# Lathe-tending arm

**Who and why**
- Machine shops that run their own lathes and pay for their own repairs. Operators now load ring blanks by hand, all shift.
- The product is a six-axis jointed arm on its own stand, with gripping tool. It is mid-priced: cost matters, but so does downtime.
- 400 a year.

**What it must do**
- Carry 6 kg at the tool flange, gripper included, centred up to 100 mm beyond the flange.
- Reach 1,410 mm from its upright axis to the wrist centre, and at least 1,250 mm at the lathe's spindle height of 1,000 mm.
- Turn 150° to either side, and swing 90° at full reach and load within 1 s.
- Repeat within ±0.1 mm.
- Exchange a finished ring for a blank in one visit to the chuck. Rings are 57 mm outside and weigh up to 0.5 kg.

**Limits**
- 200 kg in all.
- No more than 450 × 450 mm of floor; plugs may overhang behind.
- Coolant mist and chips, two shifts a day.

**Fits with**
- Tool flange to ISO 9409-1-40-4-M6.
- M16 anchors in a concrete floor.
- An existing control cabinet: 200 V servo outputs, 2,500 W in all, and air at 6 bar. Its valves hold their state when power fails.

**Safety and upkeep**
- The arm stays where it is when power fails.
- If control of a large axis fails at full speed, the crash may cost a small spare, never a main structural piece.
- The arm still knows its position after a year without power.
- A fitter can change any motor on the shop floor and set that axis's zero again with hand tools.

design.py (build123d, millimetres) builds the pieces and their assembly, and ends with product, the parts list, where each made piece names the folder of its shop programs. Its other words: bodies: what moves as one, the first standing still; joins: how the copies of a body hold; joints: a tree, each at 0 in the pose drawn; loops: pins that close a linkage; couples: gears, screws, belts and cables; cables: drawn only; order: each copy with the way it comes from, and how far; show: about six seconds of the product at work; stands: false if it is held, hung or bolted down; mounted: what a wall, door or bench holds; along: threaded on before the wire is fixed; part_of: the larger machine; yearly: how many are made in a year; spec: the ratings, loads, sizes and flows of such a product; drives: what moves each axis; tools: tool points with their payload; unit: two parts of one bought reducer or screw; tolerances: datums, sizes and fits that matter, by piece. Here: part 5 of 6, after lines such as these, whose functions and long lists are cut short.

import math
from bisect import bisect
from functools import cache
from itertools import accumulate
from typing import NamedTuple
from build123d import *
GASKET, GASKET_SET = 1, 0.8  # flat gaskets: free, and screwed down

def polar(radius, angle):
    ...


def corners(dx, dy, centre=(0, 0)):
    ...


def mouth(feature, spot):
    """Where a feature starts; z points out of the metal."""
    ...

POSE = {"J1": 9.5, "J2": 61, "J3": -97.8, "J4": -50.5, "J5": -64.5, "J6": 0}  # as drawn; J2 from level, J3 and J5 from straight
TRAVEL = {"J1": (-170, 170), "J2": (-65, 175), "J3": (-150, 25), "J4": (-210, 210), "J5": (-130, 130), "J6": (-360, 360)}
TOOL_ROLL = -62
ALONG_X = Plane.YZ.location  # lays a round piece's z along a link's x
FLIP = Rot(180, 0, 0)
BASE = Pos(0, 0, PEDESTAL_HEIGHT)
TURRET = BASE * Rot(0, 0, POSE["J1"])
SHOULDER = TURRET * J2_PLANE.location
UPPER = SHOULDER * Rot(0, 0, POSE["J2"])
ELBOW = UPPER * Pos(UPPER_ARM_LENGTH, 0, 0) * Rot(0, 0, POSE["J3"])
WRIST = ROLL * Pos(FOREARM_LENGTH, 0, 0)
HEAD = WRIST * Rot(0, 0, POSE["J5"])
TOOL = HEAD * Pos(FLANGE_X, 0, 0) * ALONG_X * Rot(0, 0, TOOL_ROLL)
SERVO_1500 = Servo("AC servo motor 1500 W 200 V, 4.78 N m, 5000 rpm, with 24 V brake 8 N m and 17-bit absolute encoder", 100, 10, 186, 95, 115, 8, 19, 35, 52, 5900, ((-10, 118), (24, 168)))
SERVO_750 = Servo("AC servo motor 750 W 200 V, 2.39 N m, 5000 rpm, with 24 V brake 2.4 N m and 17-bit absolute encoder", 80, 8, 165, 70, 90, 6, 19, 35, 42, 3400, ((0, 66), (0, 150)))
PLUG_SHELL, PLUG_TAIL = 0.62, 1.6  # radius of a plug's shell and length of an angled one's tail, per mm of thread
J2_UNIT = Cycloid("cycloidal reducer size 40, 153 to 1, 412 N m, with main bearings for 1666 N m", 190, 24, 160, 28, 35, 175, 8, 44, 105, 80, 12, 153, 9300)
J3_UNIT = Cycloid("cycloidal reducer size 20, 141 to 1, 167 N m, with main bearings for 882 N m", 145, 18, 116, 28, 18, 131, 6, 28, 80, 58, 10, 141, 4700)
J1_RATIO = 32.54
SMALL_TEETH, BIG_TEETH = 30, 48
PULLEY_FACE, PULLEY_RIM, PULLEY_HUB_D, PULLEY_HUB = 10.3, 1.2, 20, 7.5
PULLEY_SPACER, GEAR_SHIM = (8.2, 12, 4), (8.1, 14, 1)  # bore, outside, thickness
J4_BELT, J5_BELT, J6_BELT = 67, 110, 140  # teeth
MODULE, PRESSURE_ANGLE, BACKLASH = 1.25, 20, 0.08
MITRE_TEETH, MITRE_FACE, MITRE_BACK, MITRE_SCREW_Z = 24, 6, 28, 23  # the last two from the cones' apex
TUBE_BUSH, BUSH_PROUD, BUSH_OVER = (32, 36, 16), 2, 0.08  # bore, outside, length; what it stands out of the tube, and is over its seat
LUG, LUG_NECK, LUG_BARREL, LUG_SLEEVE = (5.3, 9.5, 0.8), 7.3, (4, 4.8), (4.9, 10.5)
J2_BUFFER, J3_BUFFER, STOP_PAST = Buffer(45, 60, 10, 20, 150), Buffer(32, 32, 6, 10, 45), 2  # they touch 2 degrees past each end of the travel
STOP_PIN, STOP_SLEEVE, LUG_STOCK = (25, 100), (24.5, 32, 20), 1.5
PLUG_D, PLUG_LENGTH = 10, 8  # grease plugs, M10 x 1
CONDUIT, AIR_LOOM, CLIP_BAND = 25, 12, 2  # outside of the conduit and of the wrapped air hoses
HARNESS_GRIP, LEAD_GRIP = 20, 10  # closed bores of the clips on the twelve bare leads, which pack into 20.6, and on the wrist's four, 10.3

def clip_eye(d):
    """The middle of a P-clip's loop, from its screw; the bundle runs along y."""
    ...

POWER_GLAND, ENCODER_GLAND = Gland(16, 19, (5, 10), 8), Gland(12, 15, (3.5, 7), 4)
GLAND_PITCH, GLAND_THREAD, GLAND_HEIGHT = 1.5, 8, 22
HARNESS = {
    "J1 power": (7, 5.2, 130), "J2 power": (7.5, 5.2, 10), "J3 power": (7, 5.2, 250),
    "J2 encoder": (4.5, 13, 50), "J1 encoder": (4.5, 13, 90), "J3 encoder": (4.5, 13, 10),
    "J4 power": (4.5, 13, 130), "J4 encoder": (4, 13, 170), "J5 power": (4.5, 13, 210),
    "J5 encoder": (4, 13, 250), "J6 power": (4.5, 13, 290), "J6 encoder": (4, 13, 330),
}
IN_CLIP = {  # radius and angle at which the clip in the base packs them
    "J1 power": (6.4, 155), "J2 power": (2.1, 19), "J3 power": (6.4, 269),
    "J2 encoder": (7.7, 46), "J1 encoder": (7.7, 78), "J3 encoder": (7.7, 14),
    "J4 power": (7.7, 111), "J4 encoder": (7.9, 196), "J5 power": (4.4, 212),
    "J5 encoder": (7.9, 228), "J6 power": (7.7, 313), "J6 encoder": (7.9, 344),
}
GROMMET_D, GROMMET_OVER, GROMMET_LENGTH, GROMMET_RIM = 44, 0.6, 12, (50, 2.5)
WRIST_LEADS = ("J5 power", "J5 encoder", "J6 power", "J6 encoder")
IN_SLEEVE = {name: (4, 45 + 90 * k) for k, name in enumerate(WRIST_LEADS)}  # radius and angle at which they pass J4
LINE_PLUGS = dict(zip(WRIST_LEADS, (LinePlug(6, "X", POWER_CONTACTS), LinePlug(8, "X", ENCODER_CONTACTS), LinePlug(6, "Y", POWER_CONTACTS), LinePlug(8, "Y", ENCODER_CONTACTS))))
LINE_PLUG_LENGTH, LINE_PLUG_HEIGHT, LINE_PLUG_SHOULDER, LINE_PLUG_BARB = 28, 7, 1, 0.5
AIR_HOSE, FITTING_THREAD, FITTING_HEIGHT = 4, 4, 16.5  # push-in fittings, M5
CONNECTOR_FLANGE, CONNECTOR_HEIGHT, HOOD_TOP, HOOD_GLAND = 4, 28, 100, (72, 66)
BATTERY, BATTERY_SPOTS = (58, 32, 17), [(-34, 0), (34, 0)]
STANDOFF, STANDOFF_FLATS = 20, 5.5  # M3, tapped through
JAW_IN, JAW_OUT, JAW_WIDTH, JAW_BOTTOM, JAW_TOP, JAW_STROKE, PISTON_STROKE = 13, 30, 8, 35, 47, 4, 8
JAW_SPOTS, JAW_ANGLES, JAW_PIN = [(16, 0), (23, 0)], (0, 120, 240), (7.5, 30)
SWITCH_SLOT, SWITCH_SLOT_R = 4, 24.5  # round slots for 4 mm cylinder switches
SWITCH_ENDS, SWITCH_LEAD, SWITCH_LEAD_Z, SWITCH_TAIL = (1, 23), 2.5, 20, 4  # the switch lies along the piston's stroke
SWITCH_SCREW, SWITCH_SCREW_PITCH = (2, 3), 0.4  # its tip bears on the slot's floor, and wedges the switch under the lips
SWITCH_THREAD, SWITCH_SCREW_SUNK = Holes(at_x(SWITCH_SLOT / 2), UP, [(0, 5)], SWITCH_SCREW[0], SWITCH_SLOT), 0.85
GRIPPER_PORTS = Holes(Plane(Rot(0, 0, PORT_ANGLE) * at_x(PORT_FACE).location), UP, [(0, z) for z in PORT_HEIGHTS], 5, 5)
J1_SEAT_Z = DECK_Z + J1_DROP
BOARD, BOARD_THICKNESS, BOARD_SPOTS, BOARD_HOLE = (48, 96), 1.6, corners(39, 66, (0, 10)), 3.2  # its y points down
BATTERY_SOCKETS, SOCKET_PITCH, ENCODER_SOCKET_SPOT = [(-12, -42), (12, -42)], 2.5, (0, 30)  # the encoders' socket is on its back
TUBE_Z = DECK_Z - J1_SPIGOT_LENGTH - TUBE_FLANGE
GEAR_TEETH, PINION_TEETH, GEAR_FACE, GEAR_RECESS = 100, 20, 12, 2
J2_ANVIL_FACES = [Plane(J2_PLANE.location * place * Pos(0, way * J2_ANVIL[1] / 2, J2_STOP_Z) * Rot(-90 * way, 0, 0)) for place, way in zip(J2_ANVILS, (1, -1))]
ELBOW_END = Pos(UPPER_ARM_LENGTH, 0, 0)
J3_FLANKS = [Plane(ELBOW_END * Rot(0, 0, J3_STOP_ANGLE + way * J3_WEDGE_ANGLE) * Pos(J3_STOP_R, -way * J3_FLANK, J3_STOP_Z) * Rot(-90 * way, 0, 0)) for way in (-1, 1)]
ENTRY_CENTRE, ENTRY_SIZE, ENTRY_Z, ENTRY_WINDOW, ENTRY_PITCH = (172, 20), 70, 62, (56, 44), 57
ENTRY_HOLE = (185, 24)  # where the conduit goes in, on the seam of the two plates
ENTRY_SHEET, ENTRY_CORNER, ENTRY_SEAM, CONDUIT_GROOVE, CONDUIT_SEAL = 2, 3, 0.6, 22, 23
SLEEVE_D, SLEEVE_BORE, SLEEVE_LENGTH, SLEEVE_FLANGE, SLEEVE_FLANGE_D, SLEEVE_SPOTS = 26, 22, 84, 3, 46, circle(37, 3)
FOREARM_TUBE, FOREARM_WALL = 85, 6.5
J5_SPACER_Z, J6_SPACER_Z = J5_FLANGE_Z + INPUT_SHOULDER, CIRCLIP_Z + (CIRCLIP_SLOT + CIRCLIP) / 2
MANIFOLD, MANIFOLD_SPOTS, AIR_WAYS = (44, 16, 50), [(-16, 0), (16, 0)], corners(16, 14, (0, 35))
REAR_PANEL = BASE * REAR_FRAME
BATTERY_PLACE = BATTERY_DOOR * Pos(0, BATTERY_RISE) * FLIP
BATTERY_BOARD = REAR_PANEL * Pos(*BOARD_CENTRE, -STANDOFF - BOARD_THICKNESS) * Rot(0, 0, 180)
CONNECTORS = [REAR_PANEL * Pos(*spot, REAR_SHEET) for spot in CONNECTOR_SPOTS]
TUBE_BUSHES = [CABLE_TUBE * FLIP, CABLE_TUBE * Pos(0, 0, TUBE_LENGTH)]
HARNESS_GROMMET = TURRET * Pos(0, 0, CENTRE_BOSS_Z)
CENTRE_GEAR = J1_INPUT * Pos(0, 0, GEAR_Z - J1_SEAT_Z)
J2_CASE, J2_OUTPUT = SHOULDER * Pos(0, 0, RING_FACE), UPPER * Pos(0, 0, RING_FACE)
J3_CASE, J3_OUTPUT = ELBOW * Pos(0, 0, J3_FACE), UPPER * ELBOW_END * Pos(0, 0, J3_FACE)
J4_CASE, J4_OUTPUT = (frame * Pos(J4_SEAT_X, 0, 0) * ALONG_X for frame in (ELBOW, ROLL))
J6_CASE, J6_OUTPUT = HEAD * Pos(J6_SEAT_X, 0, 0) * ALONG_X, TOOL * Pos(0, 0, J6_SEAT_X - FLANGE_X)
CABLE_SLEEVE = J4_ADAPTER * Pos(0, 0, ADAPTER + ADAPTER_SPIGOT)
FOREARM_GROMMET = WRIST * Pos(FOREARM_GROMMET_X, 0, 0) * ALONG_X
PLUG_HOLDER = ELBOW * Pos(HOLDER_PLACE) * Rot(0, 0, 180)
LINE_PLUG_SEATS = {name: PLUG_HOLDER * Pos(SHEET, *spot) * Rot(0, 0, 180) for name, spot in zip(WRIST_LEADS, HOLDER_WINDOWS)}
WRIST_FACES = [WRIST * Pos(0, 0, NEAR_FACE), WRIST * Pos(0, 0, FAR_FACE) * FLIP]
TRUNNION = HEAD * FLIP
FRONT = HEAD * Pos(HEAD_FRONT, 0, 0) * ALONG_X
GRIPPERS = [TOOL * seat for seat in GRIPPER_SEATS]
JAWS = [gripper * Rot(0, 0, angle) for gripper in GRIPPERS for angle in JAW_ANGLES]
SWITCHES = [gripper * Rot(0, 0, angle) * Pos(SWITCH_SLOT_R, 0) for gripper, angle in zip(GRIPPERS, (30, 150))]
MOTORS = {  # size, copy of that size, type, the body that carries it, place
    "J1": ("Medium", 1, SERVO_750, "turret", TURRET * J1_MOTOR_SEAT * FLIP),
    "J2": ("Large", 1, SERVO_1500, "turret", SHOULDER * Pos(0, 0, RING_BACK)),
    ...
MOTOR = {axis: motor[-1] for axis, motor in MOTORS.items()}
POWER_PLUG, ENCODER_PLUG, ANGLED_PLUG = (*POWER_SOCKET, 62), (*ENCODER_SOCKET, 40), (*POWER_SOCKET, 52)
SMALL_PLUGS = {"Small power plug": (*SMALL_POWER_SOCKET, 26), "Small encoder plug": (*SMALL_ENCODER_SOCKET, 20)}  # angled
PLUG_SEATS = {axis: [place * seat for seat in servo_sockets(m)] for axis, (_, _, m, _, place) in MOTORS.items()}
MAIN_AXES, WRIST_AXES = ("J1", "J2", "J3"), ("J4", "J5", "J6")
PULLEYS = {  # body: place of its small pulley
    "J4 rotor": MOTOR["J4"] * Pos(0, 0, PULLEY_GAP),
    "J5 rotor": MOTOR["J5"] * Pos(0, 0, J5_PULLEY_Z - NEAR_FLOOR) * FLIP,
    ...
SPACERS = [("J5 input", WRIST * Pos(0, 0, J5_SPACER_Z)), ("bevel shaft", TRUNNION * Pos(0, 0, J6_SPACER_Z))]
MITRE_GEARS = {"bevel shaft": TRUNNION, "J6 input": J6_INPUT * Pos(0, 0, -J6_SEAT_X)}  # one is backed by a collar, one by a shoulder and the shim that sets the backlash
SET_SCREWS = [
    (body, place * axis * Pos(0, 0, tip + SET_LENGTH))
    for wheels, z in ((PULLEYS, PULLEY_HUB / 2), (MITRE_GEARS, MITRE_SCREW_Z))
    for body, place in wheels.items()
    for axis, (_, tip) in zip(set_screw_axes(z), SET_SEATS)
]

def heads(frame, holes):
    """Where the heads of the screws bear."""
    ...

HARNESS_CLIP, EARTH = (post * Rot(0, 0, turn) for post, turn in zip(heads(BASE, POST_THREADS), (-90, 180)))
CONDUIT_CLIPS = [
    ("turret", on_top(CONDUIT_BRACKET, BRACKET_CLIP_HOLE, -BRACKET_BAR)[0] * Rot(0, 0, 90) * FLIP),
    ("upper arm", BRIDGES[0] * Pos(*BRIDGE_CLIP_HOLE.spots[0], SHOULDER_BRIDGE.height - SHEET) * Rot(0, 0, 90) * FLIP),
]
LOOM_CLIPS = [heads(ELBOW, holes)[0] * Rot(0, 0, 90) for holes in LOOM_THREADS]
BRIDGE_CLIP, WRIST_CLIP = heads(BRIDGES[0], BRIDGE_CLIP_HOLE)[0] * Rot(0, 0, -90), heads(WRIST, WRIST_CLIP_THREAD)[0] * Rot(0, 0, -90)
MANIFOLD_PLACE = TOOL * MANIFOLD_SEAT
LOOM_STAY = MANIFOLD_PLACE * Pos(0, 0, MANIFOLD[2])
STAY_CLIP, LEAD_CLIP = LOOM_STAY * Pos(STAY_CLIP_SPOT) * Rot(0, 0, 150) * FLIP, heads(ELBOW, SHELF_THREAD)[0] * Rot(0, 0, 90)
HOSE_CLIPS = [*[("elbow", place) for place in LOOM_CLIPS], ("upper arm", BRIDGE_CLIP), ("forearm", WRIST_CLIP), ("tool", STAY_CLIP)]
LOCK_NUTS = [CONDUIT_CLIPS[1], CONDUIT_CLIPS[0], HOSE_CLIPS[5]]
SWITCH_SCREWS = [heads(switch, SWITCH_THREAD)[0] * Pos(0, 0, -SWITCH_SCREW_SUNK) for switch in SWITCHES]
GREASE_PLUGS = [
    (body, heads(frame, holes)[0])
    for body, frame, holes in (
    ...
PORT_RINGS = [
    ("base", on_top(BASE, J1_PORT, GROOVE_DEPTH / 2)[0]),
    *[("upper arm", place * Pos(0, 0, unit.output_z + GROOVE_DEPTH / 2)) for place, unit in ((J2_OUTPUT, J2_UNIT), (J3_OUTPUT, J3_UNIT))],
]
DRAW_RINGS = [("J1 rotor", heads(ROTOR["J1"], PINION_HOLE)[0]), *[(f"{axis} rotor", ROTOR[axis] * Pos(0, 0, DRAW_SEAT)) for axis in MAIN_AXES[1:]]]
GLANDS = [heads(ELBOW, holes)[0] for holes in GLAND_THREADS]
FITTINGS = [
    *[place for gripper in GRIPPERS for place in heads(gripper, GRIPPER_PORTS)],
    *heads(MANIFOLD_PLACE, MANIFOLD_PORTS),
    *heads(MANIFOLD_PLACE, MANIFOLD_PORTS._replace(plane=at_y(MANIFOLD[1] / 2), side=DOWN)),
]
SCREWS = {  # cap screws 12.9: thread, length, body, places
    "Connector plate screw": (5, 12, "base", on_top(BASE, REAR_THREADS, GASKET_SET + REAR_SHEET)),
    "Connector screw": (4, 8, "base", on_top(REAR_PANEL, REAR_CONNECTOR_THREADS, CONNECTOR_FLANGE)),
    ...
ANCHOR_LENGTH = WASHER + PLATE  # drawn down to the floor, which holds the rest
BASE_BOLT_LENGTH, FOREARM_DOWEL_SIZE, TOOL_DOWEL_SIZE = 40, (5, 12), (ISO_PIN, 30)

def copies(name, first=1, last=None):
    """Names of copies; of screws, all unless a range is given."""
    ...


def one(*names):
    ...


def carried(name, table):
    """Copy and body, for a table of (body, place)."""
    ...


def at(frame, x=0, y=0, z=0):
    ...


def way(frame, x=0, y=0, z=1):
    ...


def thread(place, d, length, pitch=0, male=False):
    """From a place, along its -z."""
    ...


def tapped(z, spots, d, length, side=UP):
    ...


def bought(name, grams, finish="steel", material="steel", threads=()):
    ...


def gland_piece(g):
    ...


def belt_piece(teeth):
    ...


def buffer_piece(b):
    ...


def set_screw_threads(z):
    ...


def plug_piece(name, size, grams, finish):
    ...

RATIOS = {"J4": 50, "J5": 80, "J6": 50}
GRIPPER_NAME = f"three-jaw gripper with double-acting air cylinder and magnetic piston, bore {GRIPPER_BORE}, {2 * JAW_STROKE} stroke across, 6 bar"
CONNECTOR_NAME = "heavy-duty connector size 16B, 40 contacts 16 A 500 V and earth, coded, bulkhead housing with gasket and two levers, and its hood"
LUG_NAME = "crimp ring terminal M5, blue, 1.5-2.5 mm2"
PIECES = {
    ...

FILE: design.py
    "J5 belt": belt_piece(J5_BELT),
    "J6 belt": belt_piece(J6_BELT),
    "Small pulley": bought(f"timing pulley HTD 3M, {SMALL_TEETH} teeth, 9 mm belt, bore 8", 24, "aluminium", "aluminium", set_screw_threads(PULLEY_HUB / 2)),
    "Big pulley": bought(f"timing pulley HTD 3M, {BIG_TEETH} teeth, 9 mm belt, bore 29, face mounted, without flanges", 34, "aluminium", "aluminium"),
    "Mitre gear": bought(f"mitre gear module {MODULE}, {MITRE_TEETH} teeth, bore 8, hardened steel", 42, threads=set_screw_threads(MITRE_SCREW_Z)),
    "Circlip": bought("shaft circlip DIN 471 8 x 0.8, groove 7.6 x 0.9", 0.2, "blackened steel", "spring steel"),
    "Power plug": plug_piece("circular power plug M23, keyed, 3 phases 28 A 630 V, earth and 2 brake contacts", POWER_PLUG, 110, "#30343a paint"),
    "Angled power plug": plug_piece("angled circular power plug M23, keyed, 3 phases 28 A 630 V, earth and 2 brake contacts", ANGLED_PLUG, 130, "#30343a paint"),
    "Encoder plug": plug_piece("circular signal plug M12, keyed, 8 contacts, screened", ENCODER_PLUG, 18, "#30343a paint"),
    "Small power plug": plug_piece("angled circular power plug M12, M-coded, 5 contacts 8 A 630 V and earth", SMALL_PLUGS["Small power plug"], 20, "black plastic"),
    "Small encoder plug": plug_piece("angled circular signal plug M8, keyed, 6 contacts, screened", SMALL_PLUGS["Small encoder plug"], 7, "black plastic"),
    "Connector": bought(CONNECTOR_NAME, 260, "#8b9196 paint", "aluminium"),
    "Connector hood": bought(CONNECTOR_NAME, 320, "#8b9196 paint", "aluminium"),  # latched on by the levers, and comes off with its cable
    "Standoff": bought(f"hexagon standoff M3 x {STANDOFF}, female-female, 5.5 across flats, brass", 1.8, "brass", "brass", [thread(place, 3, STANDOFF / 2) for place in (FLIP, Pos(0, 0, STANDOFF))]),
    "Encoder battery": bought("lithium thionyl chloride battery pack 3.6 V 5.2 Ah, two AA cells with fuse and lead, not rechargeable", 45, "black plastic", "ABS"),
    "J2 buffer": buffer_piece(J2_BUFFER),
    "J3 buffer": buffer_piece(J3_BUFFER),
    "Stop sleeve": bought("polyurethane buffer sleeve {:.0f} x {} x {}, 95 Shore A".format(*STOP_SLEEVE), 12, "black rubber", "TPU"),
    "J1 V-ring": bought("V-ring V-250L, for a seat of 245 to 265, NBR", 32, "black rubber", "rubber NBR"),
    "Tube bush": bought("plastic plain bush {} x {} x {}".format(*TUBE_BUSH), 6, "grey plastic", "acetal (POM)"),
    "Gear shim": bought("shim ring 8 x 14 x 1, steel, DIN 988", 0.8),
    "Pulley spacer": bought("steel spacer ring {} x {} x {}".format(*PULLEY_SPACER), 1.9, "zinc steel"),
    "Forearm grommet": bought(f"slit rubber cable grommet for a {FOREARM_TUBE - 2 * FOREARM_WALL:.0f} mm bore, with strain relief for four leads", 60, "black rubber", "rubber NBR"),
    **{f"{name} lead plug": bought(f"panel-mount plug and socket, latched, key {p.key}, {p.contacts} contacts, {p.use}", 4, "black plastic", "PA6") for name, p in LINE_PLUGS.items()},
    "Sealing ring": bought("flat sealing ring DIN 7603 5 x 9 x 1, copper, for M5", 0.4, "copper", "copper"),
    "Earth lug": bought(LUG_NAME, 0.8, "tin", "copper, tinned"),
    "Earth lug sleeve": bought(LUG_NAME, 0.1, "blue plastic", "pvc"),
    "Earth washer": bought("spring lock washer M5, DIN 127 B, 5.1 x 9.2 x 1.2", 0.4, "zinc steel", "spring steel"),
    "Harness grommet": bought(f"slit rubber cable grommet for a {GROMMET_D} mm bore, with strain relief for twelve leads", 22, "black rubber", "rubber NBR"),
    "Grease plug": bought("screw plug DIN 906 M10 x 1", 4, "blackened steel", threads=[thread(Location(), PLUG_D, PLUG_LENGTH, 1, True)]),
    "Conduit clip": bought(f"cushioned steel conduit clip for {CONDUIT} mm, one M5 screw", 14, "blackened steel"),
    "Hose clip": bought(f"cushioned steel hose clip for {AIR_LOOM} mm, one M5 screw", 8, "zinc steel"),
    "Harness clip": bought(f"cushioned steel cable clip for {HARNESS_GRIP} mm, one M5 screw", 12, "zinc steel"),
    "Lead clip": bought(f"cushioned steel cable clip for {LEAD_GRIP} mm, one M5 screw", 7, "zinc steel"),
    "Cable gland": gland_piece(POWER_GLAND),
    "Small cable gland": gland_piece(ENCODER_GLAND),
    "Gripper switch": bought(
        f"magnetic cylinder switch for a {SWITCH_SLOT} mm round slot, two taught switching points, PNP, 24 V, with four-core lead", 3, "black plastic", "PA6",
        [thread(heads(Location(), SWITCH_THREAD)[0], SWITCH_THREAD.d, SWITCH_THREAD.depth, SWITCH_SCREW_PITCH)],
    ),
    "Switch screw": {"bought": "ISO4026 M{}x{}".format(*SWITCH_SCREW)},
    "Air fitting": bought("push-in pneumatic fitting M5, 4 mm tube, straight, 10 bar", 3, "nickel", "brass", [thread(Location(), 5, FITTING_THREAD, male=True)]),
    "Gripper body": bought(GRIPPER_NAME, 170, "aluminium", "aluminium", [thread(mouth(GRIPPER_PORTS, spot), 5, 5) for spot in GRIPPER_PORTS.spots]),
    "Gripper piston": bought(GRIPPER_NAME, 40),
    "Gripper jaw": bought(GRIPPER_NAME, 12, threads=tapped(JAW_TOP, JAW_SPOTS, 3, 7)),
}


def motor(axis, *parts):
    size, k = MOTORS[axis][:2]
    return [f"{size} motor {part}-{k}" for part in parts or ("housing", "stator", "rotor", "brake", "encoder")]


def plugs(axis):
    if axis in MAIN_AXES:
        k = MAIN_AXES.index(axis)
        return [f"Power plug-{k}" if k else "Angled power plug-1", f"Encoder plug-{k + 1}"]
    return [f"{name}-{WRIST_AXES.index(axis) + 1}" for name in SMALL_PLUGS]


LEAD_PLUGS = one(*[f"{name} lead plug" for name in WRIST_LEADS])
BODIES = {
    "base": [],
    "turret": one("Turret", "J1 reducer case", "J1 O-ring", "Gear bearing outer ring", "Tube seal", "Harness grommet", "Conduit bracket", "J2 reducer case", "J2 O-ring", "Motor seal-1", "Motor seal-2") + copies("J2 buffer", 1, 2),
    "centre gear": one("Centre gear", "J1 reducer input", "Gear bearing inner ring"),
    "J1 rotor": one("J1 pinion"),
    "upper arm": one("Upper arm", "J2 reducer output", "J3 reducer output") + copies("Arm dowel", 1, 2) + copies("J3 buffer", 1, 2) + one("Shoulder bridge", "Elbow bridge"),
    "J2 rotor": one("J2 reducer input gear"),
    "elbow": one("Elbow housing", "J3 reducer case", "J3 O-ring", "Motor seal-3", "Entry gasket", "Rear entry plate", "Front entry plate", "Hatch", "Hatch gasket", "J4 motor bracket", "J4 reducer housing", "J4 O-ring", "J4 seal", "J4 belt", "Cable gland", "Small cable gland", "Lead clip", "Plug holder") + LEAD_PLUGS,
    "J3 rotor": one("J3 reducer input gear"),
    "J4 input": one("J4 reducer input", "Big pulley"),
    "J4 rotor": [],
    "forearm": one("Forearm", "J4 reducer output", "J4 adapter", "Forearm dowel", "Cable sleeve", "Forearm grommet", "J5 reducer housing", "J5 belt", "J6 belt", "Cheek bearing outer ring") + [copy for name in ("Wrist gasket", "Wrist cover", "Motor plate") for copy in copies(name, 1, 2)],
    "J5 input": one("J5 reducer input"),
    "J5 rotor": [],
    "J6 rotor": [],
    "head": one("Wrist head", "J5 reducer output", "Head dowel", "Trunnion", "Cheek bearing inner ring", "J6 reducer housing", "Front plate", "Flange seal", "Shaft seal", "Trunnion O-ring", "J5 O-ring", "J6 O-ring", "J5 X-ring") + copies("Shaft bearing outer ring", 1, 2),
    "bevel shaft": one("Bevel shaft", "Circlip") + copies("Shaft bearing inner ring", 1, 2),
    "J6 input": one("J6 reducer input", "Gear shim"),
    "tool": one("Tool flange", "J6 reducer output", "Tool dowel", "Tool plate", "Gripper block", "Air manifold", "Loom stay") + copies("Air fitting", 1, len(FITTINGS)) + copies("Gripper body", 1, 2) + copies("Gripper switch", 1, 2) + copies("Switch screw", 1, 2),
    **{f"piston {k}": [f"Gripper piston-{k}"] for k in (1, 2)},
    **{f"jaw {k}": [f"Gripper jaw-{k}", f"Finger-{k}", *copies("Finger screw, thread lock", 2 * k - 1, 2 * k)] for k in range(1, len(JAWS) + 1)},
}
for copy, body in [
    *[(copy, body) for name, (_, _, body, _) in SCREWS.items() if body for copy in copies(name)],
    *[(copy, body) for axis, (*_, body, _) in MOTORS.items() for copy in motor(axis, "housing", "stator", "brake", "encoder") + plugs(axis)],
    *[(motor(axis, "rotor")[0], f"{axis} rotor") for axis in MOTORS],
    *carried("Small pulley", PULLEYS.items()),
    *carried("Mitre gear", MITRE_GEARS.items()),
    *carried("Set screw, thread lock", SET_SCREWS),
    *carried("Pulley spacer", SPACERS),
    *carried("Lock nut", LOCK_NUTS),
    *carried("Port O-ring", PORT_RINGS),
    *carried("Sealing ring", DRAW_RINGS),
    *carried("Hose clip", HOSE_CLIPS),
    *carried("Grease plug", GREASE_PLUGS),
    *carried("Conduit clip", CONDUIT_CLIPS),
]:
    BODIES[body].append(copy)


def hinge(name, on, moves, frame, **more):
    travel = {"range": [round(end - POSE[name], 1) for end in TRAVEL[name]]} if name in TRAVEL else {}
    return {"name": name, "type": "hinge", "on": on, "moves": moves, "at": at(frame), "axis": way(frame), **travel, **more}


def put(names, frame=Location(), travel=60, direction=(0, 0, 1)):
    return {"put": one(*names) if not isinstance(names, str) else [names], "from": way(frame, *direction), "travel": travel}


def led_in(name, frame, *moves):
    """Its way is a row of straight moves in that frame, from its place outward."""
    return {"put": [name], "path": [[round(v * Vector(move).length, 3) for v in way(frame, *move)] for move in moves]}


def tighten(name, first=1, last=None, past=0):
    d, length, _, places = SCREWS[name]
    return put(copies(name, first, last), places[first - 1], length + d + past)


def from_the_side(name):
    """Screws round a tube are brought in across it, one by one."""
    d, length, _, places = SCREWS[name]
    middle = sum((place.position for place in places), Vector()) / len(places)
    return [{"put": [copy], "path": [[round((length + d) * v, 3) for v in way(place)], [round(v, 3) for v in place.position - middle]]} for copy, place in zip(copies(name), places)]


def first(*names):
    return {"put": one(*names)}


def group(name, *steps):
    return {"group": name, "steps": list(steps)}


def belt_on(name):
    return {"put": [f"{name}-1"], "in_place": "wound"}


BACKWARD = (0, 0, -1)


def wheel_on(name, k, frame, direction=(0, 0, 1)):
    """A pulley or a mitre gear goes on its shaft; the set screw on the flat is tightened first."""
    last = 2 * (k + (len(PULLEYS) if name == "Mitre gear" else 0))
    return [put([f"{name}-{k}"], frame, 30, direction), *[put([f"Set screw, thread lock-{screw}"], SET_SCREWS[screw - 1][1], 10) for screw in (last - 1, last)]]


def buffers(axis, frame, faces):
    return [put([f"{axis} buffer-{k}"], frame * face.location, 22) for k, face in enumerate(faces, 1)]


def grease_plug(k):
    return put([f"Grease plug-{k}"], GREASE_PLUGS[k - 1][1], 15)


def main_motor(axis, gear):
    """The gear is keyed on, and drawn up to the shaft's end by a screw on a sealing ring."""
    ring = f"Sealing ring-{MAIN_AXES.index(axis) + 1}"
    return group(f"{axis} motor", first(*motor(axis)), put([gear], MOTOR[axis], 40), put([ring], MOTOR[axis], 70), tighten(f"{axis} draw screw, thread lock"))


def plug_in(axis):
    return put(plugs(axis), PLUG_SEATS[axis][0], 20)


def wrist_motor(axis, k):
    return [
        group(f"{axis} motor", first(*motor(axis)), put([f"Motor plate-{k}"], MOTOR[axis], 30), tighten("Wrist motor screw, thread lock", 4 * k - 3, 4 * k), *wheel_on("Small pulley", k + 1, MOTOR[axis]), plug_in(axis)),
        put(f"@{axis} motor", MOTOR[axis], 140),
        tighten("Motor plate screw, thread lock", 4 * k - 3, 4 * k),
    ]


def gripper(k):
    jaws, place = range(3 * k - 2, 3 * k + 1), GRIPPERS[k - 1]
    return [
        group(
            f"gripper {k}",
            first(f"Gripper body-{k}", f"Gripper piston-{k}", *[f"Gripper jaw-{j}" for j in jaws]),
            put([f"Gripper switch-{k}"], place, 30, BACKWARD),
            put([f"Switch screw-{k}"], SWITCH_SCREWS[k - 1], 6),
        ),
        put(f"@gripper {k}", place, 30),
        tighten("Gripper screw", 3 * k - 2, 3 * k),
        put([f"Finger-{j}" for j in jaws], place, 20),
        tighten("Finger screw, thread lock", 6 * k - 5, 6 * k),
        put(copies("Air fitting", 2 * k - 1, 2 * k), FITTINGS[2 * k - 1], 10),
    ]


# The wrist's part goes in with the forearm; its sockets snap into their holder outside the elbow's entry window, and take the main part's plugs under it.
# The main part is drawn in from the elbow toward the base, with its crimped contacts ahead in a sock; these click into the
# connectors' inserts outside the base's opening, through which its clip and the earth are then screwed on
ORDER = [
    first("Pedestal foot"),
    put(["Pedestal column"]),
    put(["Pedestal top"]),
    put(copies("Washer", 1, 4), travel=10),
    put(copies("Anchor bolt", 1, 4), travel=ANCHOR_LENGTH + 5),
    group(
        "J1",
        first("Base"),
        put(["Stop pin"]),
        put(["Stop sleeve"], travel=35),
        grease_plug(1),
        put(["Port O-ring-1"], travel=110),
        belt_on("J1 V-ring"),
        group(
            "turret",
            first("Turret"),
            put(["Tube seal"], travel=60, direction=BACKWARD),
            group(
                "J1 reducer",
                first("J1 reducer case", "J1 reducer carrier", "J1 reducer input"),
                belt_on("J1 O-ring"),
                put(["Centre gear"], travel=20),
                tighten("Centre gear screw, thread lock"),
                put(["Gear bearing inner ring", "Gear bearing outer ring"], travel=15),
            ),
            put("@J1 reducer", travel=50, direction=BACKWARD),
            tighten("J1 case screw"),
            put(["Motor seal-1"], travel=25),
        ),
        put("@turret", travel=120),
        tighten("J1 carrier screw"),
        group("cable tube", first("Cable tube"), *[put([f"Tube bush-{k}"], place, 20) for k, place in enumerate(TUBE_BUSHES, 1)], belt_on("Tube O-ring")),
        put("@cable tube", travel=240, direction=BACKWARD),
        tighten("Cable tube screw"),
        put(["Harness grommet"], travel=20),
    ),
    put(["Base dowel", "Diamond pin"], travel=20),
    put("@J1"),
    put(copies("Washer", 5, 8), travel=10),
    put(copies("Base bolt", 1, 4), travel=BASE_BOLT_LENGTH + 5),
    main_motor("J1", "J1 pinion"),
    put("@J1 motor", MOTOR["J1"], 70, BACKWARD),
    tighten("J1 motor screw", past=SERVO_750.length),
    plug_in("J1"),
    grease_plug(2),
    put(["Motor seal-2"], SHOULDER, 25, BACKWARD),
    grease_plug(3),
    group("J2 reducer", first("J2 reducer case", "J2 reducer output"), put(["Arm dowel-1"], SHOULDER, 15), belt_on("J2 O-ring")),
    put("@J2 reducer", SHOULDER, 50),
    tighten("J2 case screw"),
    *buffers("J2", TURRET, J2_ANVIL_FACES),
    main_motor("J2", "J2 reducer input gear"),
    put("@J2 motor", MOTOR["J2"], 75, BACKWARD),
    tighten("J2 motor screw", past=SERVO_1500.length),
    plug_in("J2"),
    group("upper arm", first("Upper arm"), put(copies("Port O-ring", 2, 3), UPPER, 15, BACKWARD), *buffers("J3", UPPER, J3_FLANKS)),
    put("@upper arm", SHOULDER, 50),
    tighten("J2 output screw"),
    grease_plug(4),
    group(
        "elbow",
        first("Elbow housing"),
        group("J3 reducer", first("J3 reducer case", "J3 reducer output"), put(["Arm dowel-2"], ELBOW, 15), belt_on("J3 O-ring")),
        put("@J3 reducer", ELBOW, 50),
        tighten("J3 case screw"),
        grease_plug(5),
        put(["Motor seal-3"], ELBOW, 25, BACKWARD),
        put(["Cable gland", "Small cable gland"], GLANDS[0], 15),
    ),
    put("@elbow", ELBOW, 50, BACKWARD),
    tighten("J3 output screw"),
    grease_plug(6),
    main_motor("J3", "J3 reducer input gear"),
    put("@J3 motor", MOTOR["J3"], 115, BACKWARD),
    tighten("J3 motor screw", past=SERVO_750.length),
    plug_in("J3"),
    # The J4 motor hangs loose on two screws, slid toward the axis. The belt is hung on its pulley through the open nose, and the big
    # pulley slides into it. The motor is then drawn out until the belt, plucked through the window, has its tension; the hatch comes last
    group("J4 motor", first(*motor("J4")), put(["J4 motor bracket"], MOTOR["J4"], 40), tighten("J4 motor screw, thread lock"), *wheel_on("Small pulley", 1, MOTOR["J4"]), plug_in("J4")),
    put("@J4 motor", ELBOW, 70, BACKWARD),
    tighten("J4 bracket screw, thread lock", 1, 2),
    belt_on("J4 belt"),
    group("J4 reducer", first("J4 reducer housing", "J4 reducer output", "J4 reducer input"), belt_on("J4 O-ring"), put(["Big pulley"], J4_CASE, 15, BACKWARD), tighten("J4 pulley screw, thread lock")),
    put("@J4 reducer", J4_CASE, 90),
    tighten("J4 case screw"),
    tighten("J4 bracket screw, thread lock", 3, 4),
    put(["Hatch gasket"], ELBOW, 10, BACKWARD),
    put(["Hatch"], ELBOW, 10, BACKWARD),
    tighten("Hatch screw, thread lock"),
    put(["J4 seal"], J4_CASE, 25),
    put(["J4 adapter"], J4_CASE, 25),
    tighten("J4 output screw"),
    put(["Cable sleeve"], J4_CASE, SLEEVE_LENGTH + 10),
    tighten("Sleeve screw, thread lock"),
    put(["Forearm dowel"], J4_CASE, 15),
    group("forearm", first("Forearm"), put(["Forearm grommet"], J4_CASE, 160, BACKWARD)),
    put("@forearm", J4_CASE, 25),
    *from_the_side("Forearm screw"),
    group("head", first("Wrist head"), put(["Head dowel"], HEAD, 15), grease_plug(7), grease_plug(8), put(["J5 O-ring"], HEAD, 10), put(["J5 X-ring"], HEAD, 10), put(["J6 O-ring"], J6_CASE, 25)),
    put("@head", WRIST, 130, (1, 0, 0)),
    put(["J5 reducer housing", "J5 reducer output", "J5 reducer input"], WRIST, 65),
    tighten("J5 case screw"),
    tighten("J5 output screw, thread lock"),
    group("bevel shaft", first("Bevel shaft"), put(["Shaft bearing inner ring-1", "Shaft bearing outer ring-1"], TRUNNION, 65)),
    group(
        "trunnion",
        first("Trunnion"),
        put(["Cheek bearing inner ring", "Cheek bearing outer ring"], TRUNNION, 40, BACKWARD),
        belt_on("Trunnion O-ring"),
        put(["Shaft seal"], TRUNNION, 20, BACKWARD),  # the shaft then goes in under a thin sleeve, which keeps its flat and groove off the lip
        put("@bevel shaft", TRUNNION, 65, BACKWARD),  # pressed by its bearing's outer ring
        put(["Shaft bearing inner ring-2", "Shaft bearing outer ring-2"], TRUNNION, 35),  # pressed by both rings, with trunnion and shaft on a stepped anvil
        {"put": ["Circlip-1"], "in_place": "opened"},
        *wheel_on("Mitre gear", 1, TRUNNION, BACKWARD),
    ),
    put("@trunnion", TRUNNION, 70),
    tighten("Trunnion screw"),
    group("J6 reducer", first("J6 reducer housing", "J6 reducer output", "J6 reducer input"), put(["Gear shim"], J6_CASE, 30, BACKWARD), *wheel_on("Mitre gear", 2, J6_CASE, BACKWARD)),
    put("@J6 reducer", J6_CASE, 60),
    tighten("J6 case screw"),
    group("front plate", first("Front plate"), put(["Flange seal"], FRONT, 15)),
    put("@front plate", FRONT, 60),
    tighten("Front plate screw"),
    put(["Tool flange"], TOOL, 25),
    tighten("J6 output screw"),
    *wrist_motor("J5", 1),
    *wrist_motor("J6", 2),

    *[put([f"Pulley spacer-{k}"], place, 30) for k, (_, place) in enumerate(SPACERS, 1)],
    *wheel_on("Small pulley", 4, WRIST),
    *wheel_on("Small pulley", 5, TRUNNION),
    belt_on("J5 belt"),
    belt_on("J6 belt"),
    *[step for k, face in enumerate(WRIST_FACES, 1) for step in (put([f"Wrist gasket-{k}"], face, 25), put([f"Wrist cover-{k}"], face, 25), tighten("Wrist cover screw", 7 * k - 6, 7 * k))],
    put(["Harness clip"], HARNESS_CLIP, 140),
    tighten("Harness clip screw, thread lock"),
    put(["Earth lug", "Earth lug sleeve"], EARTH, 140),
    put(["Earth washer"], EARTH, 140),
    tighten("Earth screw"),
    group(
        "connector plate",
        first("Connector plate"),
        *[put([f"Connector-{k}", f"Connector hood-{k}"], REAR_PANEL, 25) for k in (1, 2)],
        tighten("Connector screw"),
        put(copies("Standoff", 1, 4), REAR_PANEL, 10, BACKWARD),
        tighten("Standoff screw"),
        put(["Battery board"], REAR_PANEL, 15, BACKWARD),
        tighten("Board screw"),
    ),
    put(["Connector gasket"], REAR_PANEL, 10),
    put("@connector plate", REAR_PANEL, 40),
    tighten("Connector plate screw"),
    group("battery door", first("Battery door"), put(["Encoder battery"], REAR_PANEL, 10, BACKWARD), tighten("Battery screw")),
    put(["Door gasket"], REAR_PANEL, 10),
    put("@battery door", REAR_PANEL, 30),
    tighten("Door screw"),
    put(["Conduit bracket"], travel=15),
    tighten("Conduit bracket screw, thread lock"),
    led_in("Conduit clip-1", CONDUIT_CLIPS[0][1], (0, 0, 6), (0, 120, 0)),
    tighten("Turret clip screw"),
    led_in("Lock nut-2", CONDUIT_CLIPS[0][1], (0, 0, 15), (0, 120, 0)),
    group("bridge", first("Shoulder bridge"), put(["Conduit clip-2"], UPPER, 50, BACKWARD), put(["Hose clip-4"], UPPER, 10), tighten("Bridge clip screw"), put(["Lock nut"], UPPER, 15, BACKWARD)),
    put("@bridge", UPPER, 70),
    put(["Elbow bridge"], UPPER, 60),
    tighten("Bridge screw, thread lock"),
    put(["Lead clip"], LEAD_CLIP, 90),
    tighten("Lead clip screw, thread lock"),
    group("plug holder", first("Plug holder"), put(LEAD_PLUGS, PLUG_HOLDER, 20, (1, 0, 0))),
    led_in("@plug holder", ELBOW, (12, -5, 0), (0, 0, 70)),
    tighten("Plug holder screw, thread lock"),
    put(["Entry gasket"], ELBOW, 10),
    put(["Rear entry plate", "Front entry plate"], ELBOW, 10),
    tighten("Entry plate screw"),
    put(copies("Hose clip", 1, 3), LOOM_CLIPS[0], 10),
    tighten("Hose clip screw, thread lock"),
    put(["Hose clip-5"], WRIST_CLIP, 10),
    tighten("Wrist clip screw, thread lock"),
    put(["Tool dowel"], TOOL, 15),
    put(["Tool plate"], TOOL, 30),
    put(["Gripper block"], TOOL, 20),
    tighten("Tool screw"),
    *gripper(1),
    *gripper(2),
    put(["Air manifold"], MANIFOLD_PLACE, 10),
    tighten("Manifold screw"),
    put(copies("Air fitting", 5, 8), FITTINGS[4], 10),
    put(copies("Air fitting", 9, 12), FITTINGS[8], 10),
    group("stay", first("Loom stay"), put(["Hose clip-6"], STAY_CLIP, 10), tighten("Stay clip screw"), put(["Lock nut-3"], STAY_CLIP, 15)),
    put("@stay", LOOM_STAY, 20),
    tighten("Stay screw, thread lock"),
]

def along(body, frame, *points):
    """Stations of a cable on one body: (x, y, z), with its heading after it where that is fixed."""
    return [(body, Vector(at(frame, *p[:3])), Vector(way(frame, *p[3:])) if p[3:] else None) for p in points]


def headed(stations):
    """A free heading is that of the arc through a station and its two neighbours."""
    points = [point for _, point, _ in stations]
    chords = [(b - a) / (b - a).length ** 2 for a, b in zip(points, points[1:])]
    return [(body, point, heading or (chords[max(k - 1, 0)] + chords[min(k, len(chords) - 1)]).normalized()) for k, (body, point, heading) in enumerate(stations)]


def strand(stations, radius, angle, start=TURRET):
    """One lead of a bundle, beside its middle line; it lies at that angle where the bundle runs along z of start."""
    side, last, lead = Vector(way(start, *polar(1, angle), 0)), Vector(way(start)), []
    for body, point, heading in headed(stations):
        side, last = side - (last + heading) * (side.dot(heading) / (1 + last.dot(heading))), heading
        lead.append((body, point + side * radius, heading))
    return lead


def between_grips(stations, clipped, in_clip, in_grommet, grommet):
    """One lead of a run that ends in a grommet; a clip squeezes the bundle at its first stations. Each place is a radius and an angle."""
    tight, free = (strand(headed(stations)[::-1], *place, grommet)[::-1] for place in (in_clip, in_grommet))
    return tight[:clipped] + free[clipped:]


def cable(d, finish, stations):
    return {"d": d, "finish": finish, "through": [[body, [round(v, 1) for v in point], [round(v, 3) for v in heading]] for body, point, heading in headed(stations)]}


def into(body, seat, length):
    return along(body, seat, (0, 0, length, 0, 0, -1))


def into_angled(body, seat, plug):
    thread, _, length = plug
    return along(body, seat, (0, PLUG_TAIL * thread, length - PLUG_SHELL * thread, 0, -1, 0))


def through(body, clip, d, heading=1):
    return along(body, clip * Pos(clip_eye(d)), (0, 0, 0, 0, heading, 0))


def small_plug(axis, k):
    return into_angled(MOTORS[axis][3], PLUG_SEATS[axis][k], list(SMALL_PLUGS.values())[k])


def pushed_in(fitting, heading):
    return along("tool", fitting, *[(0, 0, z, 0, 0, heading) for z in (FITTING_HEIGHT - 12, FITTING_HEIGHT)[::heading]])


def coil(radius, start, pitch, turns, slope):
    """Stations round z, four to a turn; the first and the last slope, to lead in and out."""
    last = round(4 * turns)
    return [(*polar(radius, 90 * k), start + pitch * k / 4 + 0.3 * radius * ((k == last) - (k == 0)), *polar(1, 90 * k + 90), pitch / (2 * math.pi * radius) + slope * (k in (0, last))) for k in range(last + 1)]


def gland(k):
    return along("elbow", GLANDS[k], (0, 0, -GLAND_THREAD, 0, 0, 1), (0, 0, GLAND_HEIGHT, 0, 0, 1))


# Between its clip in the base and the grommet in the turret the harness lies in a loose spiral, 0.9 m long, so that J1 twists
# it by 190 degrees a metre at most; the leads are rated for 360. It runs on in the conduit through the upper arm
J1_SPIRAL = [(110, 145, 44), (106, 105, 38), (104, 60, 32), (102, 15, 27), (100, -30, 24), (97, -75, 22), (91, -120, 21), (79, -168, 21), (61, -220, 24), (29, -258, 44)]  # radius, angle, height
J1_RUN = [
    *along("base", BASE, (-150, -38, 50, 1, 0, 0)),
    *along("base", HARNESS_CLIP * Pos(clip_eye(HARNESS_GRIP)), *[(0, y, 0, 0, 1, 0) for y in (-6, 6)]),
    *along("base", BASE, *[(*polar(radius, angle), z) for radius, angle, z in J1_SPIRAL], (0, 0, TUBE_Z - BUSH_PROUD, 0, 0, 1)),
    *along("turret", HARNESS_GROMMET, *[(0, 0, z, 0, 0, 1) for z in (-GROMMET_LENGTH, GROMMET_RIM[1])]),
]
TURRET_RUN = along("turret", TURRET, (0, 0, 266, 0, 0, 1), (-16, -10, 300), (-54, -18, 304), (-78, -20, 292), (-99, -37, 272))
# The conduit is drawn without its corrugations. Its loop across J2 is 550 long, which keeps it at three diameters' radius from end
# to end of the travel, and above the base's box and stop; for that its bow stands wide of the shoulder
CONDUIT_RUN = [
    *along("turret", CONDUIT_CLIPS[0][1] * Pos(clip_eye(CONDUIT)), (0, -8, 0, 0, 1, 0), (0, 6, 0, 0, 1, 0)),
    *along("turret", TURRET, (-54, -148, 253, 14, -98, -12), (-48, -219, 229, 25, -85, -42), (-6, -272, 204, 82, -48, -23), (64, -285, 202, 94, 17, 17)),
    *along("upper arm", TURRET, (118, -253, 227, 50, 67, 53), (127, -201, 273, -26, 70, 71), (127, -166, 315, 28, 59, 74)),
    *through("upper arm", CONDUIT_CLIPS[1][1], CONDUIT),
    *along("upper arm", UPPER, (73, 3, 142), (202, -9, 127), (420, -7, 121)),
    *along("upper arm", UPPER * ELBOW_END, (-90, -2, 119), (-30, 0, 120, 1, 0, 0), (24, 0, 152)),
    *along("elbow", ELBOW, (41, 34, 211), (125, 2, 204), (183, -7, 167), (196, 8, 124), (*ENTRY_HOLE, ENTRY_Z + GASKET_SET + ENTRY_SHEET, 0, 0, -1)),
]
ARM_RUN = TURRET_RUN + CONDUIT_RUN + along("elbow", ELBOW, (*ENTRY_HOLE, ENTRY_Z - 6, 0, 0, -1))
# The wrist's leads are clipped in the elbow and gripped in the forearm. Between, they pass J4 in the sleeve, and a coil winds and unwinds with it
J4_COIL = (27, -314, 16, 1.75, 1.4)  # radius, start, pitch, turns, slope of the ends
J4_RUN = [
    *along("elbow", LEAD_CLIP * Pos(clip_eye(LEAD_GRIP)), *[(0, y, 0, 0, -1, 0) for y in (18, -6)]),
    *along("elbow", ELBOW, (186, 10, -5, 3, -3, 1.5), (210, 0, 0, 1, 0, 0)),
    *along("forearm", CABLE_SLEEVE, (0, 0, SLEEVE_FLANGE, 0, 0, 1)),
    *along("forearm", WRIST * ALONG_X, *coil(*J4_COIL)),
    *along("forearm", FOREARM_GROMMET, *[(0, 0, z, 0, 0, 1) for z in (-GROMMET_LENGTH, 0)]),
]
ARM_LEADS = ("J4 power", "J4 encoder", *WRIST_LEADS, "J3 encoder")  # in turn round the J3 power lead
IN_CONDUIT = {"J3 power": (0, 0), **{name: (6.3, 110 + 360 * k / len(ARM_LEADS)) for k, name in enumerate(ARM_LEADS)}}
BRANCHES = {  # from the bundle to the plug
    "J1 power": along("turret", TURRET, (-10, 53, 283), (-32, 111, 281), (-111, 106, 297), (-178, 52, 311), (-175, 7, 311)) + into_angled("turret", PLUG_SEATS["J1"][0], ANGLED_PLUG),
    "J1 encoder": along("turret", TURRET, (3, 17, 290), (-12, -5, 330), (-33, -53, 349), (-63, -82, 376), (-101, -76, 394)) + into("turret", PLUG_SEATS["J1"][1], ENCODER_PLUG[2]),
    "J2 power": along("turret", TURRET, (44, 29, 284), (91, 107, 285)) + along("turret", SHOULDER, (61, -76, -160), (145, -79, -168), (168, -44, -152), (149, -15, -139)) + into("turret", PLUG_SEATS["J2"][0], POWER_PLUG[2]),
    "J2 encoder": along("turret", TURRET, (21, 31, 270), (81, 117, 286)) + along("turret", SHOULDER, (60, -68, -173), (155, -55, -194), (182, -5, -194), (160, 24, -190)) + into("turret", PLUG_SEATS["J2"][1], ENCODER_PLUG[2]),
    "J3 power": along("elbow", ELBOW, (187, -17, -3), (144, -28, -9), (119, -44, -13)) + gland(0) + along("elbow", ELBOW, (109, -151, -66), (70, -178, -111), (18, -160, -126)) + into("elbow", PLUG_SEATS["J3"][0], POWER_PLUG[2]),
    "J3 encoder": along("elbow", ELBOW, (177, -3, 22), (179, -18, 0), (183, -45, -16)) + gland(1) + along("elbow", ELBOW, (196, -136, -48), (198, -130, -116), (122, -187, -160), (34, -192, -198), (4, -135, -210)) + into("elbow", PLUG_SEATS["J3"][1], ENCODER_PLUG[2]),
    "J4 power": along("elbow", ELBOW, (186, 8, 25), (148, -17, -3), (98, -11, -3, -1, 0, 0)) + small_plug("J4", 0),
    "J4 encoder": along("elbow", ELBOW, (168, 7, 27), (140, -4, 12), (114, -18, 1)) + small_plug("J4", 1),
    "J5 power": along("forearm", WRIST, (-191, 15, -6), (-170, 33, -27), (-137, 41, -38)) + small_plug("J5", 0),
    "J5 encoder": along("forearm", WRIST, (-194, 11, 2), (-178, 31, -5), (-149, 40, -20)) + small_plug("J5", 1),
    "J6 power": along("forearm", WRIST, (-195, -17, -6), (-179, -37, 10), (-165, -38, 38)) + small_plug("J6", 0),
    "J6 encoder": along("forearm", WRIST, (-199, -7, -5), (-186, -28, 4), (-176, -34, 35)) + small_plug("J6", 1),
}


def line_plug(name, end):
    return along("elbow", LINE_PLUG_SEATS[name], (end * LINE_PLUG_LENGTH / 2, 0, 0, -1, 0, 0))


def lead(name):
    """From its terminals in the motor or the encoder connector to its motor, or to its plug in the elbow."""
    d, radius, angle = HARNESS[name]
    row = 10 * int(name[1]) - 35
    stations = along("base", CONNECTORS["encoder" in name], (0, row, -14, 0, 0, -1))
    if "encoder" in name:
        stations += along("base", BASE, (-182, 4, 56 + row / 2, 0, -1, -0.2))
    stations += between_grips(J1_RUN, 3, IN_CLIP[name], (radius, angle), HARNESS_GROMMET)
    if name in IN_CONDUIT:
        stations += strand(ARM_RUN, *IN_CONDUIT[name])
    return cable(d, DARK, stations + (line_plug(name, 1) if name in WRIST_LEADS else BRANCHES[name]))


def wrist_lead(name):
    """From its plug in the elbow, back down to the clip, and on to its motor."""
    d, (radius, angle) = HARNESS[name][0], IN_SLEEVE[name]
    start, run = line_plug(name, -1), between_grips(J4_RUN, 2, ((LEAD_GRIP - d) / 2 - 0.05, angle), (radius, angle), FOREARM_GROMMET)
    a, b = start[0][1], run[0][1]
    bow = [("elbow", (a + b) / 2 + start[0][2] * (b - a).length / 2, (b - a).normalized())]
    return cable(d, DARK, start + bow + run + BRANCHES[name])


# Every clip grips the air loom. From the elbow's last one to the forearm's it is 375 long, for the 345 that J4 winds up at most.
# Beside the far cover, where the tool doesn't swing, its four hoses are a self-retracting coil with the two switches' leads inside.
# This gives 570 to J5 and J6 and draws it back
AIR_COIL, AIR_COIL_PLACE, AIR_COIL_END = (24, -136, 16, 5.75, 0.6), WRIST * Pos(0, 68, -116) * ALONG_X * Rot(0, 0, 150), -3
COIL_IN, COIL_OUT = WRIST_CLIP * Pos(clip_eye(AIR_LOOM)) * Pos(0, 8, 0) * Rot(-90, 0, 0), AIR_COIL_PLACE * Pos(AIR_COIL[0], 0, AIR_COIL_END)
LOOM_END = STAY_CLIP * Pos(clip_eye(AIR_LOOM)) * Pos(0, -6, 0)
AIR_RUN = [
    *along("base", Location(), (-420, -10, AIR_LOOM / 2), (-331, -70, 121), (-238, -142, 250), (-112, -199, 191), (-18, -208, 164), (62, -211, 176), (86, -209, 242), (95, -211, 372), (91, -212, 527)),
    *along("upper arm", UPPER, (-133, 1, 242), (-51, 48, 188)),
    *through("upper arm", BRIDGE_CLIP, AIR_LOOM),
    *along("upper arm", UPPER, (73, 53, 133), (197, 12, 135), (420, 17, 121)),
    *along("upper arm", UPPER * ELBOW_END, (-83, 20, 115), (-56, 17, 132), (-30, 24, 157), (5, 33, 170), (58, 35, 155)),
    *along("elbow", ELBOW, (-52, 106, 84), (-27, 117, 34)),
    *[station for clip in LOOM_CLIPS for station in through("elbow", clip, AIR_LOOM, -1)],
    *along("elbow", ELBOW, (316, 93, -35), (329, 79, -72)),
    *along("forearm", WRIST, (-318, 95, -81), (-278, 75, -101)),
    *along("forearm", WRIST_CLIP * Pos(clip_eye(AIR_LOOM)), *[(0, y, 0, 0, 1, 0) for y in (0, 8)]),
]
TOOL_AIR_RUN = [
    *along("forearm", COIL_OUT, (0, 0, 0, 0, 0, 1)),
    *along("forearm", WRIST, (42, 65, -58)),
    *along("head", WRIST, (52, 52, 25), (61, 26, 55)),
    *along("tool", LOOM_END, (0, 12, 0, 0, -1, 0), (0, 0, 0, 0, -1, 0)),
]
GRIPPER_HOSES = [  # from the manifold's fittings to a gripper's port
    (2, along("tool", TOOL, (33, 85, 82), (11, 90, 101), (-44, 70, 88))),
    (3, along("tool", TOOL, (25, 85, 108), (-5, 93, 123), (-49, 68, 99))),
    (1, along("tool", TOOL, (44, 53, 91))),
    (0, along("tool", TOOL, (42, 44, 77))),
]
SWITCH_LEADS = [  # from a switch to its place between the loom's hoses
    ((0, -1), along("tool", TOOL, (88, 34, 38), (52, 50, 16), (8, 52, 19))),
    ((-1, 0), along("tool", TOOL, (-66, 50, 60), (-42, 65, 32))),
]
IN_LOOM = (AIR_LOOM - SWITCH_LEAD) / 2 - 0.1
PALE, DARK = "#cfd6da plastic", "black rubber"

# Rails, all but the battery's from the controller's cabinet (230 V, 2.5 kVA, with its fuses), whose two-channel stop button
# takes the torque off all six drivers and drops the brakes. The two connectors are coded, and can't be swapped.
#   200 V three-phase, from one servo driver for each motor, with earth, by the motor connector and a power lead:
#     J1 and J3 4.4 A (13 A peak), J2 8.2 A (25 A peak, two 16 A contacts a phase), J4 1.4 A (4.2 A), J5 and J6 1.1 A (3.3 A)
#   earth, from the motor connector to a screw of its own in the base; each motor's earth core bonds the link that carries it
#   24 V, 3 A, from one brake output for each brake, on two more cores of the power lead
#   5 V, 0.9 A, from each driver's encoder input, with its RS-485 pair, by the encoder connector and a screened lead
#   3.6 V, 0.3 mA, from the battery through the board to the encoder connector's terminals: keeps the turn counts
#   24 V, 0.1 A, from the cabinet's user I/O, by two four-core leads in the wrapped loom, to a switch on each gripper. Its two outputs
#     go to two inputs, and are taught to open (60) and gripped (57); with neither on, the jaws have closed on nothing (52)
#   air, 6 bar, from two 5/2 impulse valves behind a non-return valve in the cabinet, so that the grippers keep their hold
#     when power or air fails, by four hoses in the wrapped loom to the manifold and the grippers
CABLES = [
    *[cable(d, DARK, along("base", place, (0, -HOOD_GLAND[1], HOOD_GLAND[0], 0, -1, 0)) + along("base", Location(), (-330, y, 340), (-385, y, 195), (-440, y + 20, 60), (-560, y + 70, d / 2, -1, 0.5, 0))) for d, place, y in zip((16, 13), CONNECTORS, (-48, 48))],
    *map(lead, HARNESS),
    *map(wrist_lead, WRIST_LEADS),
    cable(3, "#8fb82e plastic", along("base", CONNECTORS[0], (0, -36, -14, 0, 0, -1)) + along("base", EARTH, (LUG_NECK + LUG_BARREL[1] - 1, 0, LUG_BARREL[0] / 2, -1, 0, 0))),
    cable(CONDUIT, "black plastic", CONDUIT_RUN),
    *[
        cable(1.5, finish, along("base", BATTERY_PLACE * Pos(0, x), (-12, 0, BATTERY[2], 0, 0, 1), (4, 0, 29, 1, 0, 0), (34, 4, 26), (38, 20, 14)) + along("base", BATTERY_BOARD * Pos(*BATTERY_SOCKETS[0]), (x - 10, x, 18, 1, 0, 0), (x, 0, BOARD_THICKNESS + 5, 0, 0, -1)))
        for x, finish in ((-SOCKET_PITCH / 2, "red plastic"), (SOCKET_PITCH / 2, "black plastic"))
    ],
    cable(4, DARK, along("base", BATTERY_BOARD, (*ENCODER_SOCKET_SPOT, -5, 0, 0, -1), (24, 48, -26)) + along("base", CONNECTORS[1], (0, -36, -14, 0, 0, 1))),
    cable(AIR_LOOM, PALE, AIR_RUN),
    *[
        cable(AIR_HOSE, PALE, along("forearm", COIL_IN, (*spot, 0, 0, 0, 1)) + along("forearm", AIR_COIL_PLACE * Pos(0, 0, (k - 1.5) * AIR_COIL[2] / 4), *coil(*AIR_COIL)) + along("forearm", COIL_OUT, (*spot, 0, 0, 0, 1)))
        for k, spot in enumerate(corners(AIR_HOSE, AIR_HOSE))
    ],
    *[
        cable(SWITCH_LEAD, PALE, along("forearm", COIL_IN, (x, 0, 0, 0, 0, 1)) + along("forearm", AIR_COIL_PLACE * Pos(0, 0, x), *coil(AIR_COIL[0] - 3, *AIR_COIL[1:])) + along("forearm", COIL_OUT, (x, 0, 0, 0, 0, 1)))
        for x in (-AIR_HOSE, AIR_HOSE)
    ],
    cable(AIR_LOOM, PALE, TOOL_AIR_RUN),
    *[
        cable(SWITCH_LEAD, PALE, along("tool", switch, (SWITCH_TAIL, 0, SWITCH_LEAD_Z, 1, 0, 0)) + bow + along("tool", LOOM_END, (x * IN_LOOM, 0, z * IN_LOOM, 0, 1, 0)))
        for switch, ((x, z), bow) in zip(SWITCHES, SWITCH_LEADS)
    ],
    *[cable(AIR_HOSE, PALE, along("tool", LOOM_END, (-x / 3, 0, (35 - z) / 3, 0, -1, 0)) + pushed_in(top, -1)) for (x, z), top in zip(AIR_WAYS, FITTINGS[8:])],
    *[cable(AIR_HOSE, "white plastic", pushed_in(outlet, 1) + bow + pushed_in(FITTINGS[port], -1)) for outlet, (port, bow) in zip(FITTINGS[4:8], GRIPPER_HOSES)],
]


def wall_of(seat, step=0):
    (_, start), (d, end) = [(0, 0), *seat.steps][step : step + 2]
    return at(mouth(seat, seat.spot), d / 2, 0, -min((start + end) / 2, start + 5))


def datums(seat):
    """The face round a seat, and its bore."""
    return [at(mouth(seat, seat.spot), seat.steps[0][0] / 2 + 2), wall_of(seat)]


def seat_fit(seat, step=0, position=0):
    return {"at": wall_of(seat, step), "size": "H7", "ra": 1.6, **({"position": position} if position else {})}


def on_round(d, z):
    return [d / 2, 0, z]


def round_fit(d, z, size, position=0, ra=1.6):
    """A bore or a spigot about a piece's z axis, by its size as drawn."""
    return {"at": on_round(d, z), "size": size, "ra": ra, **({"position": position} if position else {})}


def pin_fits(holes, position=0.025):
    return [{"at": at(mouth(holes, spot), z=-holes.depth / 2), "size": "H7", "position": position} for spot in holes.spots]


def drawing(datums, *features, general="ISO 2768-mK"):
    return {"general": general, **({"datums": datums} if datums else {}), "features": list(features)}


product = {
    "name": "Six-axis machine tending robot arm with double gripper",
    "yearly": 400,
    "pieces": PIECES,
    "bodies": BODIES,
    "joins": [
        ["Pedestal column-1", "Pedestal foot-1", "weld"],
        ["Pedestal top-1", "Pedestal column-1", "weld"],
        # Dowels (m6), lip seals (0.2 over) and the small bearings' inner rings are tight by their catalogue's limits, but are drawn at their nominal size
        # The outer rings of the gear bearing and the cheek bearing float in their seats, and their balls hold them
        *[[plug, "Plug holder-1", "snap"] for plug in LEAD_PLUGS],
        *[
            [*one(piece, seat), "press"]
            for piece, seat in (
                ("Base dowel", "Pedestal top"),
                ("Diamond pin", "Pedestal top"),
                ("Gear bearing inner ring", "Centre gear"),
                ("Tube seal", "Turret"),
                ("Harness grommet", "Turret"),
                ("Motor seal-1", "Turret"),
                ("Motor seal-2", "Turret"),
                ("Motor seal-3", "Elbow housing"),
                ("J4 seal", "Elbow housing"),
                ("Shaft seal", "Trunnion"),
                ("J5 X-ring", "Wrist head"),
                ("Flange seal", "Front plate"),
                ("Cheek bearing inner ring", "Trunnion"),
                ("Shaft bearing outer ring-1", "Trunnion"),
                ("Shaft bearing outer ring-2", "Trunnion"),
                ("Shaft bearing inner ring-1", "Bevel shaft"),
                ("Shaft bearing inner ring-2", "Bevel shaft"),
                ("Arm dowel-1", "J2 reducer output"),
                ("Arm dowel-2", "J3 reducer output"),
                ("Forearm dowel", "J4 adapter"),
                ("Tool dowel", "Tool flange"),
                ("Head dowel", "Wrist head"),
                ("Stop pin", "Base"),
                ("Stop sleeve", "Stop pin"),
                ("J1 V-ring", "Base"),
                ("Tube bush-1", "Cable tube"),
                ("Tube bush-2", "Cable tube"),
                ("Forearm grommet", "Forearm"),
            )
        ],
    ],
    # J1 has a hard stop 1 degree past each end of its range, J2 and J3 2 degrees past; J4 to J6 have the controller's limits only.
    # The ranges are the bare robot's. With this gripper the cell limits J5 to 120 degrees, and to 105 while the loom's stay faces the forearm
    "joints": [
        hinge("J1", "base", "turret", TURRET * Pos(0, 0, J1_SEAT_Z)),
        hinge("J2", "turret", "upper arm", J2_CASE),
        hinge("J3", "upper arm", "elbow", J3_CASE),
        hinge("J4", "elbow", "forearm", J4_CASE),
        hinge("J5", "forearm", "head", WRIST),
        hinge("J6", "head", "tool", J6_CASE),
        hinge("centre gear", "turret", "centre gear", CENTRE_GEAR),
        hinge("J4 input", "elbow", "J4 input", J4_CASE),
        hinge("J5 input", "forearm", "J5 input", WRIST * Pos(0, 0, J5_SPACER_Z)),
        hinge("bevel shaft", "head", "bevel shaft", TRUNNION * Pos(0, 0, J6_SPACER_Z)),
        hinge("J6 input", "head", "J6 input", J6_CASE),
        *[hinge(f"{axis} rotor", body, f"{axis} rotor", place) for axis, (*_, body, place) in MOTORS.items()],
        *[{"name": f"gripper {k}", "type": "slide", "on": "tool", "moves": f"piston {k}", "at": at(place, z=14), "axis": way(place), "range": [-PISTON_STROKE, 0]} for k, place in enumerate(GRIPPERS, 1)],
        *[{"name": f"jaw {k}", "type": "slide", "on": "tool", "moves": f"jaw {k}", "at": at(place, JAW_IN, 0, JAW_BOTTOM), "axis": way(place, 1, 0, 0), "range": [-JAW_STROKE, 0]} for k, place in enumerate(JAWS, 1)],
    ],
    "loops": [
        {"between": [f"piston {(k + 2) // 3}", f"jaw {k}"], "type": "slot", "at": at(place, JAW_PIN[0], 0, JAW_PIN[1]), "axis": way(place, 0, 1, 0), "along": way(place, -JAW_STROKE, 0, PISTON_STROKE)}
        for k, place in enumerate(JAWS, 1)
    ],
    "couples": [
        {"follows": "centre gear", "drive": "J1", "ratio": J1_RATIO, "between": one("J1 reducer input", "J1 reducer carrier"), "unit": True},
        {"follows": "J1 rotor", "drive": "centre gear", "ratio": GEAR_TEETH / PINION_TEETH, "between": one("J1 pinion", "Centre gear")},
        {"follows": "J2 rotor", "drive": "J2", "ratio": J2_UNIT.ratio, "between": one("J2 reducer input gear", "J2 reducer output"), "unit": True},
        {"follows": "J3 rotor", "drive": "J3", "ratio": -J3_UNIT.ratio, "between": one("J3 reducer input gear", "J3 reducer output"), "unit": True},
        *[{"follows": f"{axis} input", "drive": axis, "ratio": ratio if axis == "J5" else -ratio, "between": one(f"{axis} reducer input", f"{axis} reducer output"), "unit": True} for axis, ratio in RATIOS.items()],
        {"follows": "J4 rotor", "drive": "J4 input", "between": one("Small pulley-1", "Big pulley"), "belt": "J4 belt-1"},
        {"follows": "J5 rotor", "drive": "J5 input", "between": one("Small pulley-2", "Small pulley-4"), "belt": "J5 belt-1"},
        {"follows": "bevel shaft", "drive": "J6 input", "ratio": -1, "between": one("Mitre gear-1", "Mitre gear-2")},
        {"follows": "J6 rotor", "drive": "bevel shaft", "between": one("Small pulley-3", "Small pulley-5"), "belt": "J6 belt-1"},
    ],
    # Each rating is the lower of the reducer's own and of the motor's through its gearing, at 70 to 80 % efficiency
    "drives": [
        *[
            {"joint": axis, "by": motor(axis, "stator", "rotor"), "rated": rated, "peak": peak, "speed": speed, "brake": True, **({"with": "J5"} if axis == "J6" else {})}
            for axis, rated, peak, speed in (("J1", 310, 930, 140), ("J2", 412, 1029, 160), ("J3", 167, 412, 170), ("J4", 27, 80, 450), ("J5", 18, 43, 375), ("J6", 11, 33, 550))
        ],
        *[{"joint": f"gripper {k}", "by": [f"Gripper body-{k}", f"Gripper piston-{k}"], "rated": 320, "peak": 320, "speed": 80} for k in (1, 2)],
    ],
    "tools": [{"on": "Tool flange-1", "at": at(TOOL), "payload_kg": 6}],
    "cables": CABLES,
    "order": ORDER,
    "show": [
        {"move": {"J2": 10, "J3": 6, "J5": -16}, "seconds": 0.8},
        {"move": {"gripper 1": -PISTON_STROKE}, "seconds": 0.3},
        {"move": {"J1": 70, "J2": 22, "J3": -14, "J4": -POSE["J4"], "J5": 90, "J6": -TOOL_ROLL}, "seconds": 1.6},
        {"move": {"J2": -2, "J3": 14, "J5": 80, "gripper 2": -PISTON_STROKE}, "seconds": 0.8},
        {"move": {"J6": 180 - TOOL_ROLL}, "seconds": 0.7},
        {"move": {"gripper 1": 0}, "seconds": 0.3},
        {"move": {"J2": 22, "J3": -14, "J5": 90}, "seconds": 0.7},
        {"move": {"J1": 0, "J2": 0, "J3": 0, "J4": 0, "J5": 0, "J6": 0}, "seconds": 1.6},
        {"move": {"gripper 2": 0}, "seconds": 0.3},
    ],
    "stands": False,
    "part_of": "lathe tending cell",
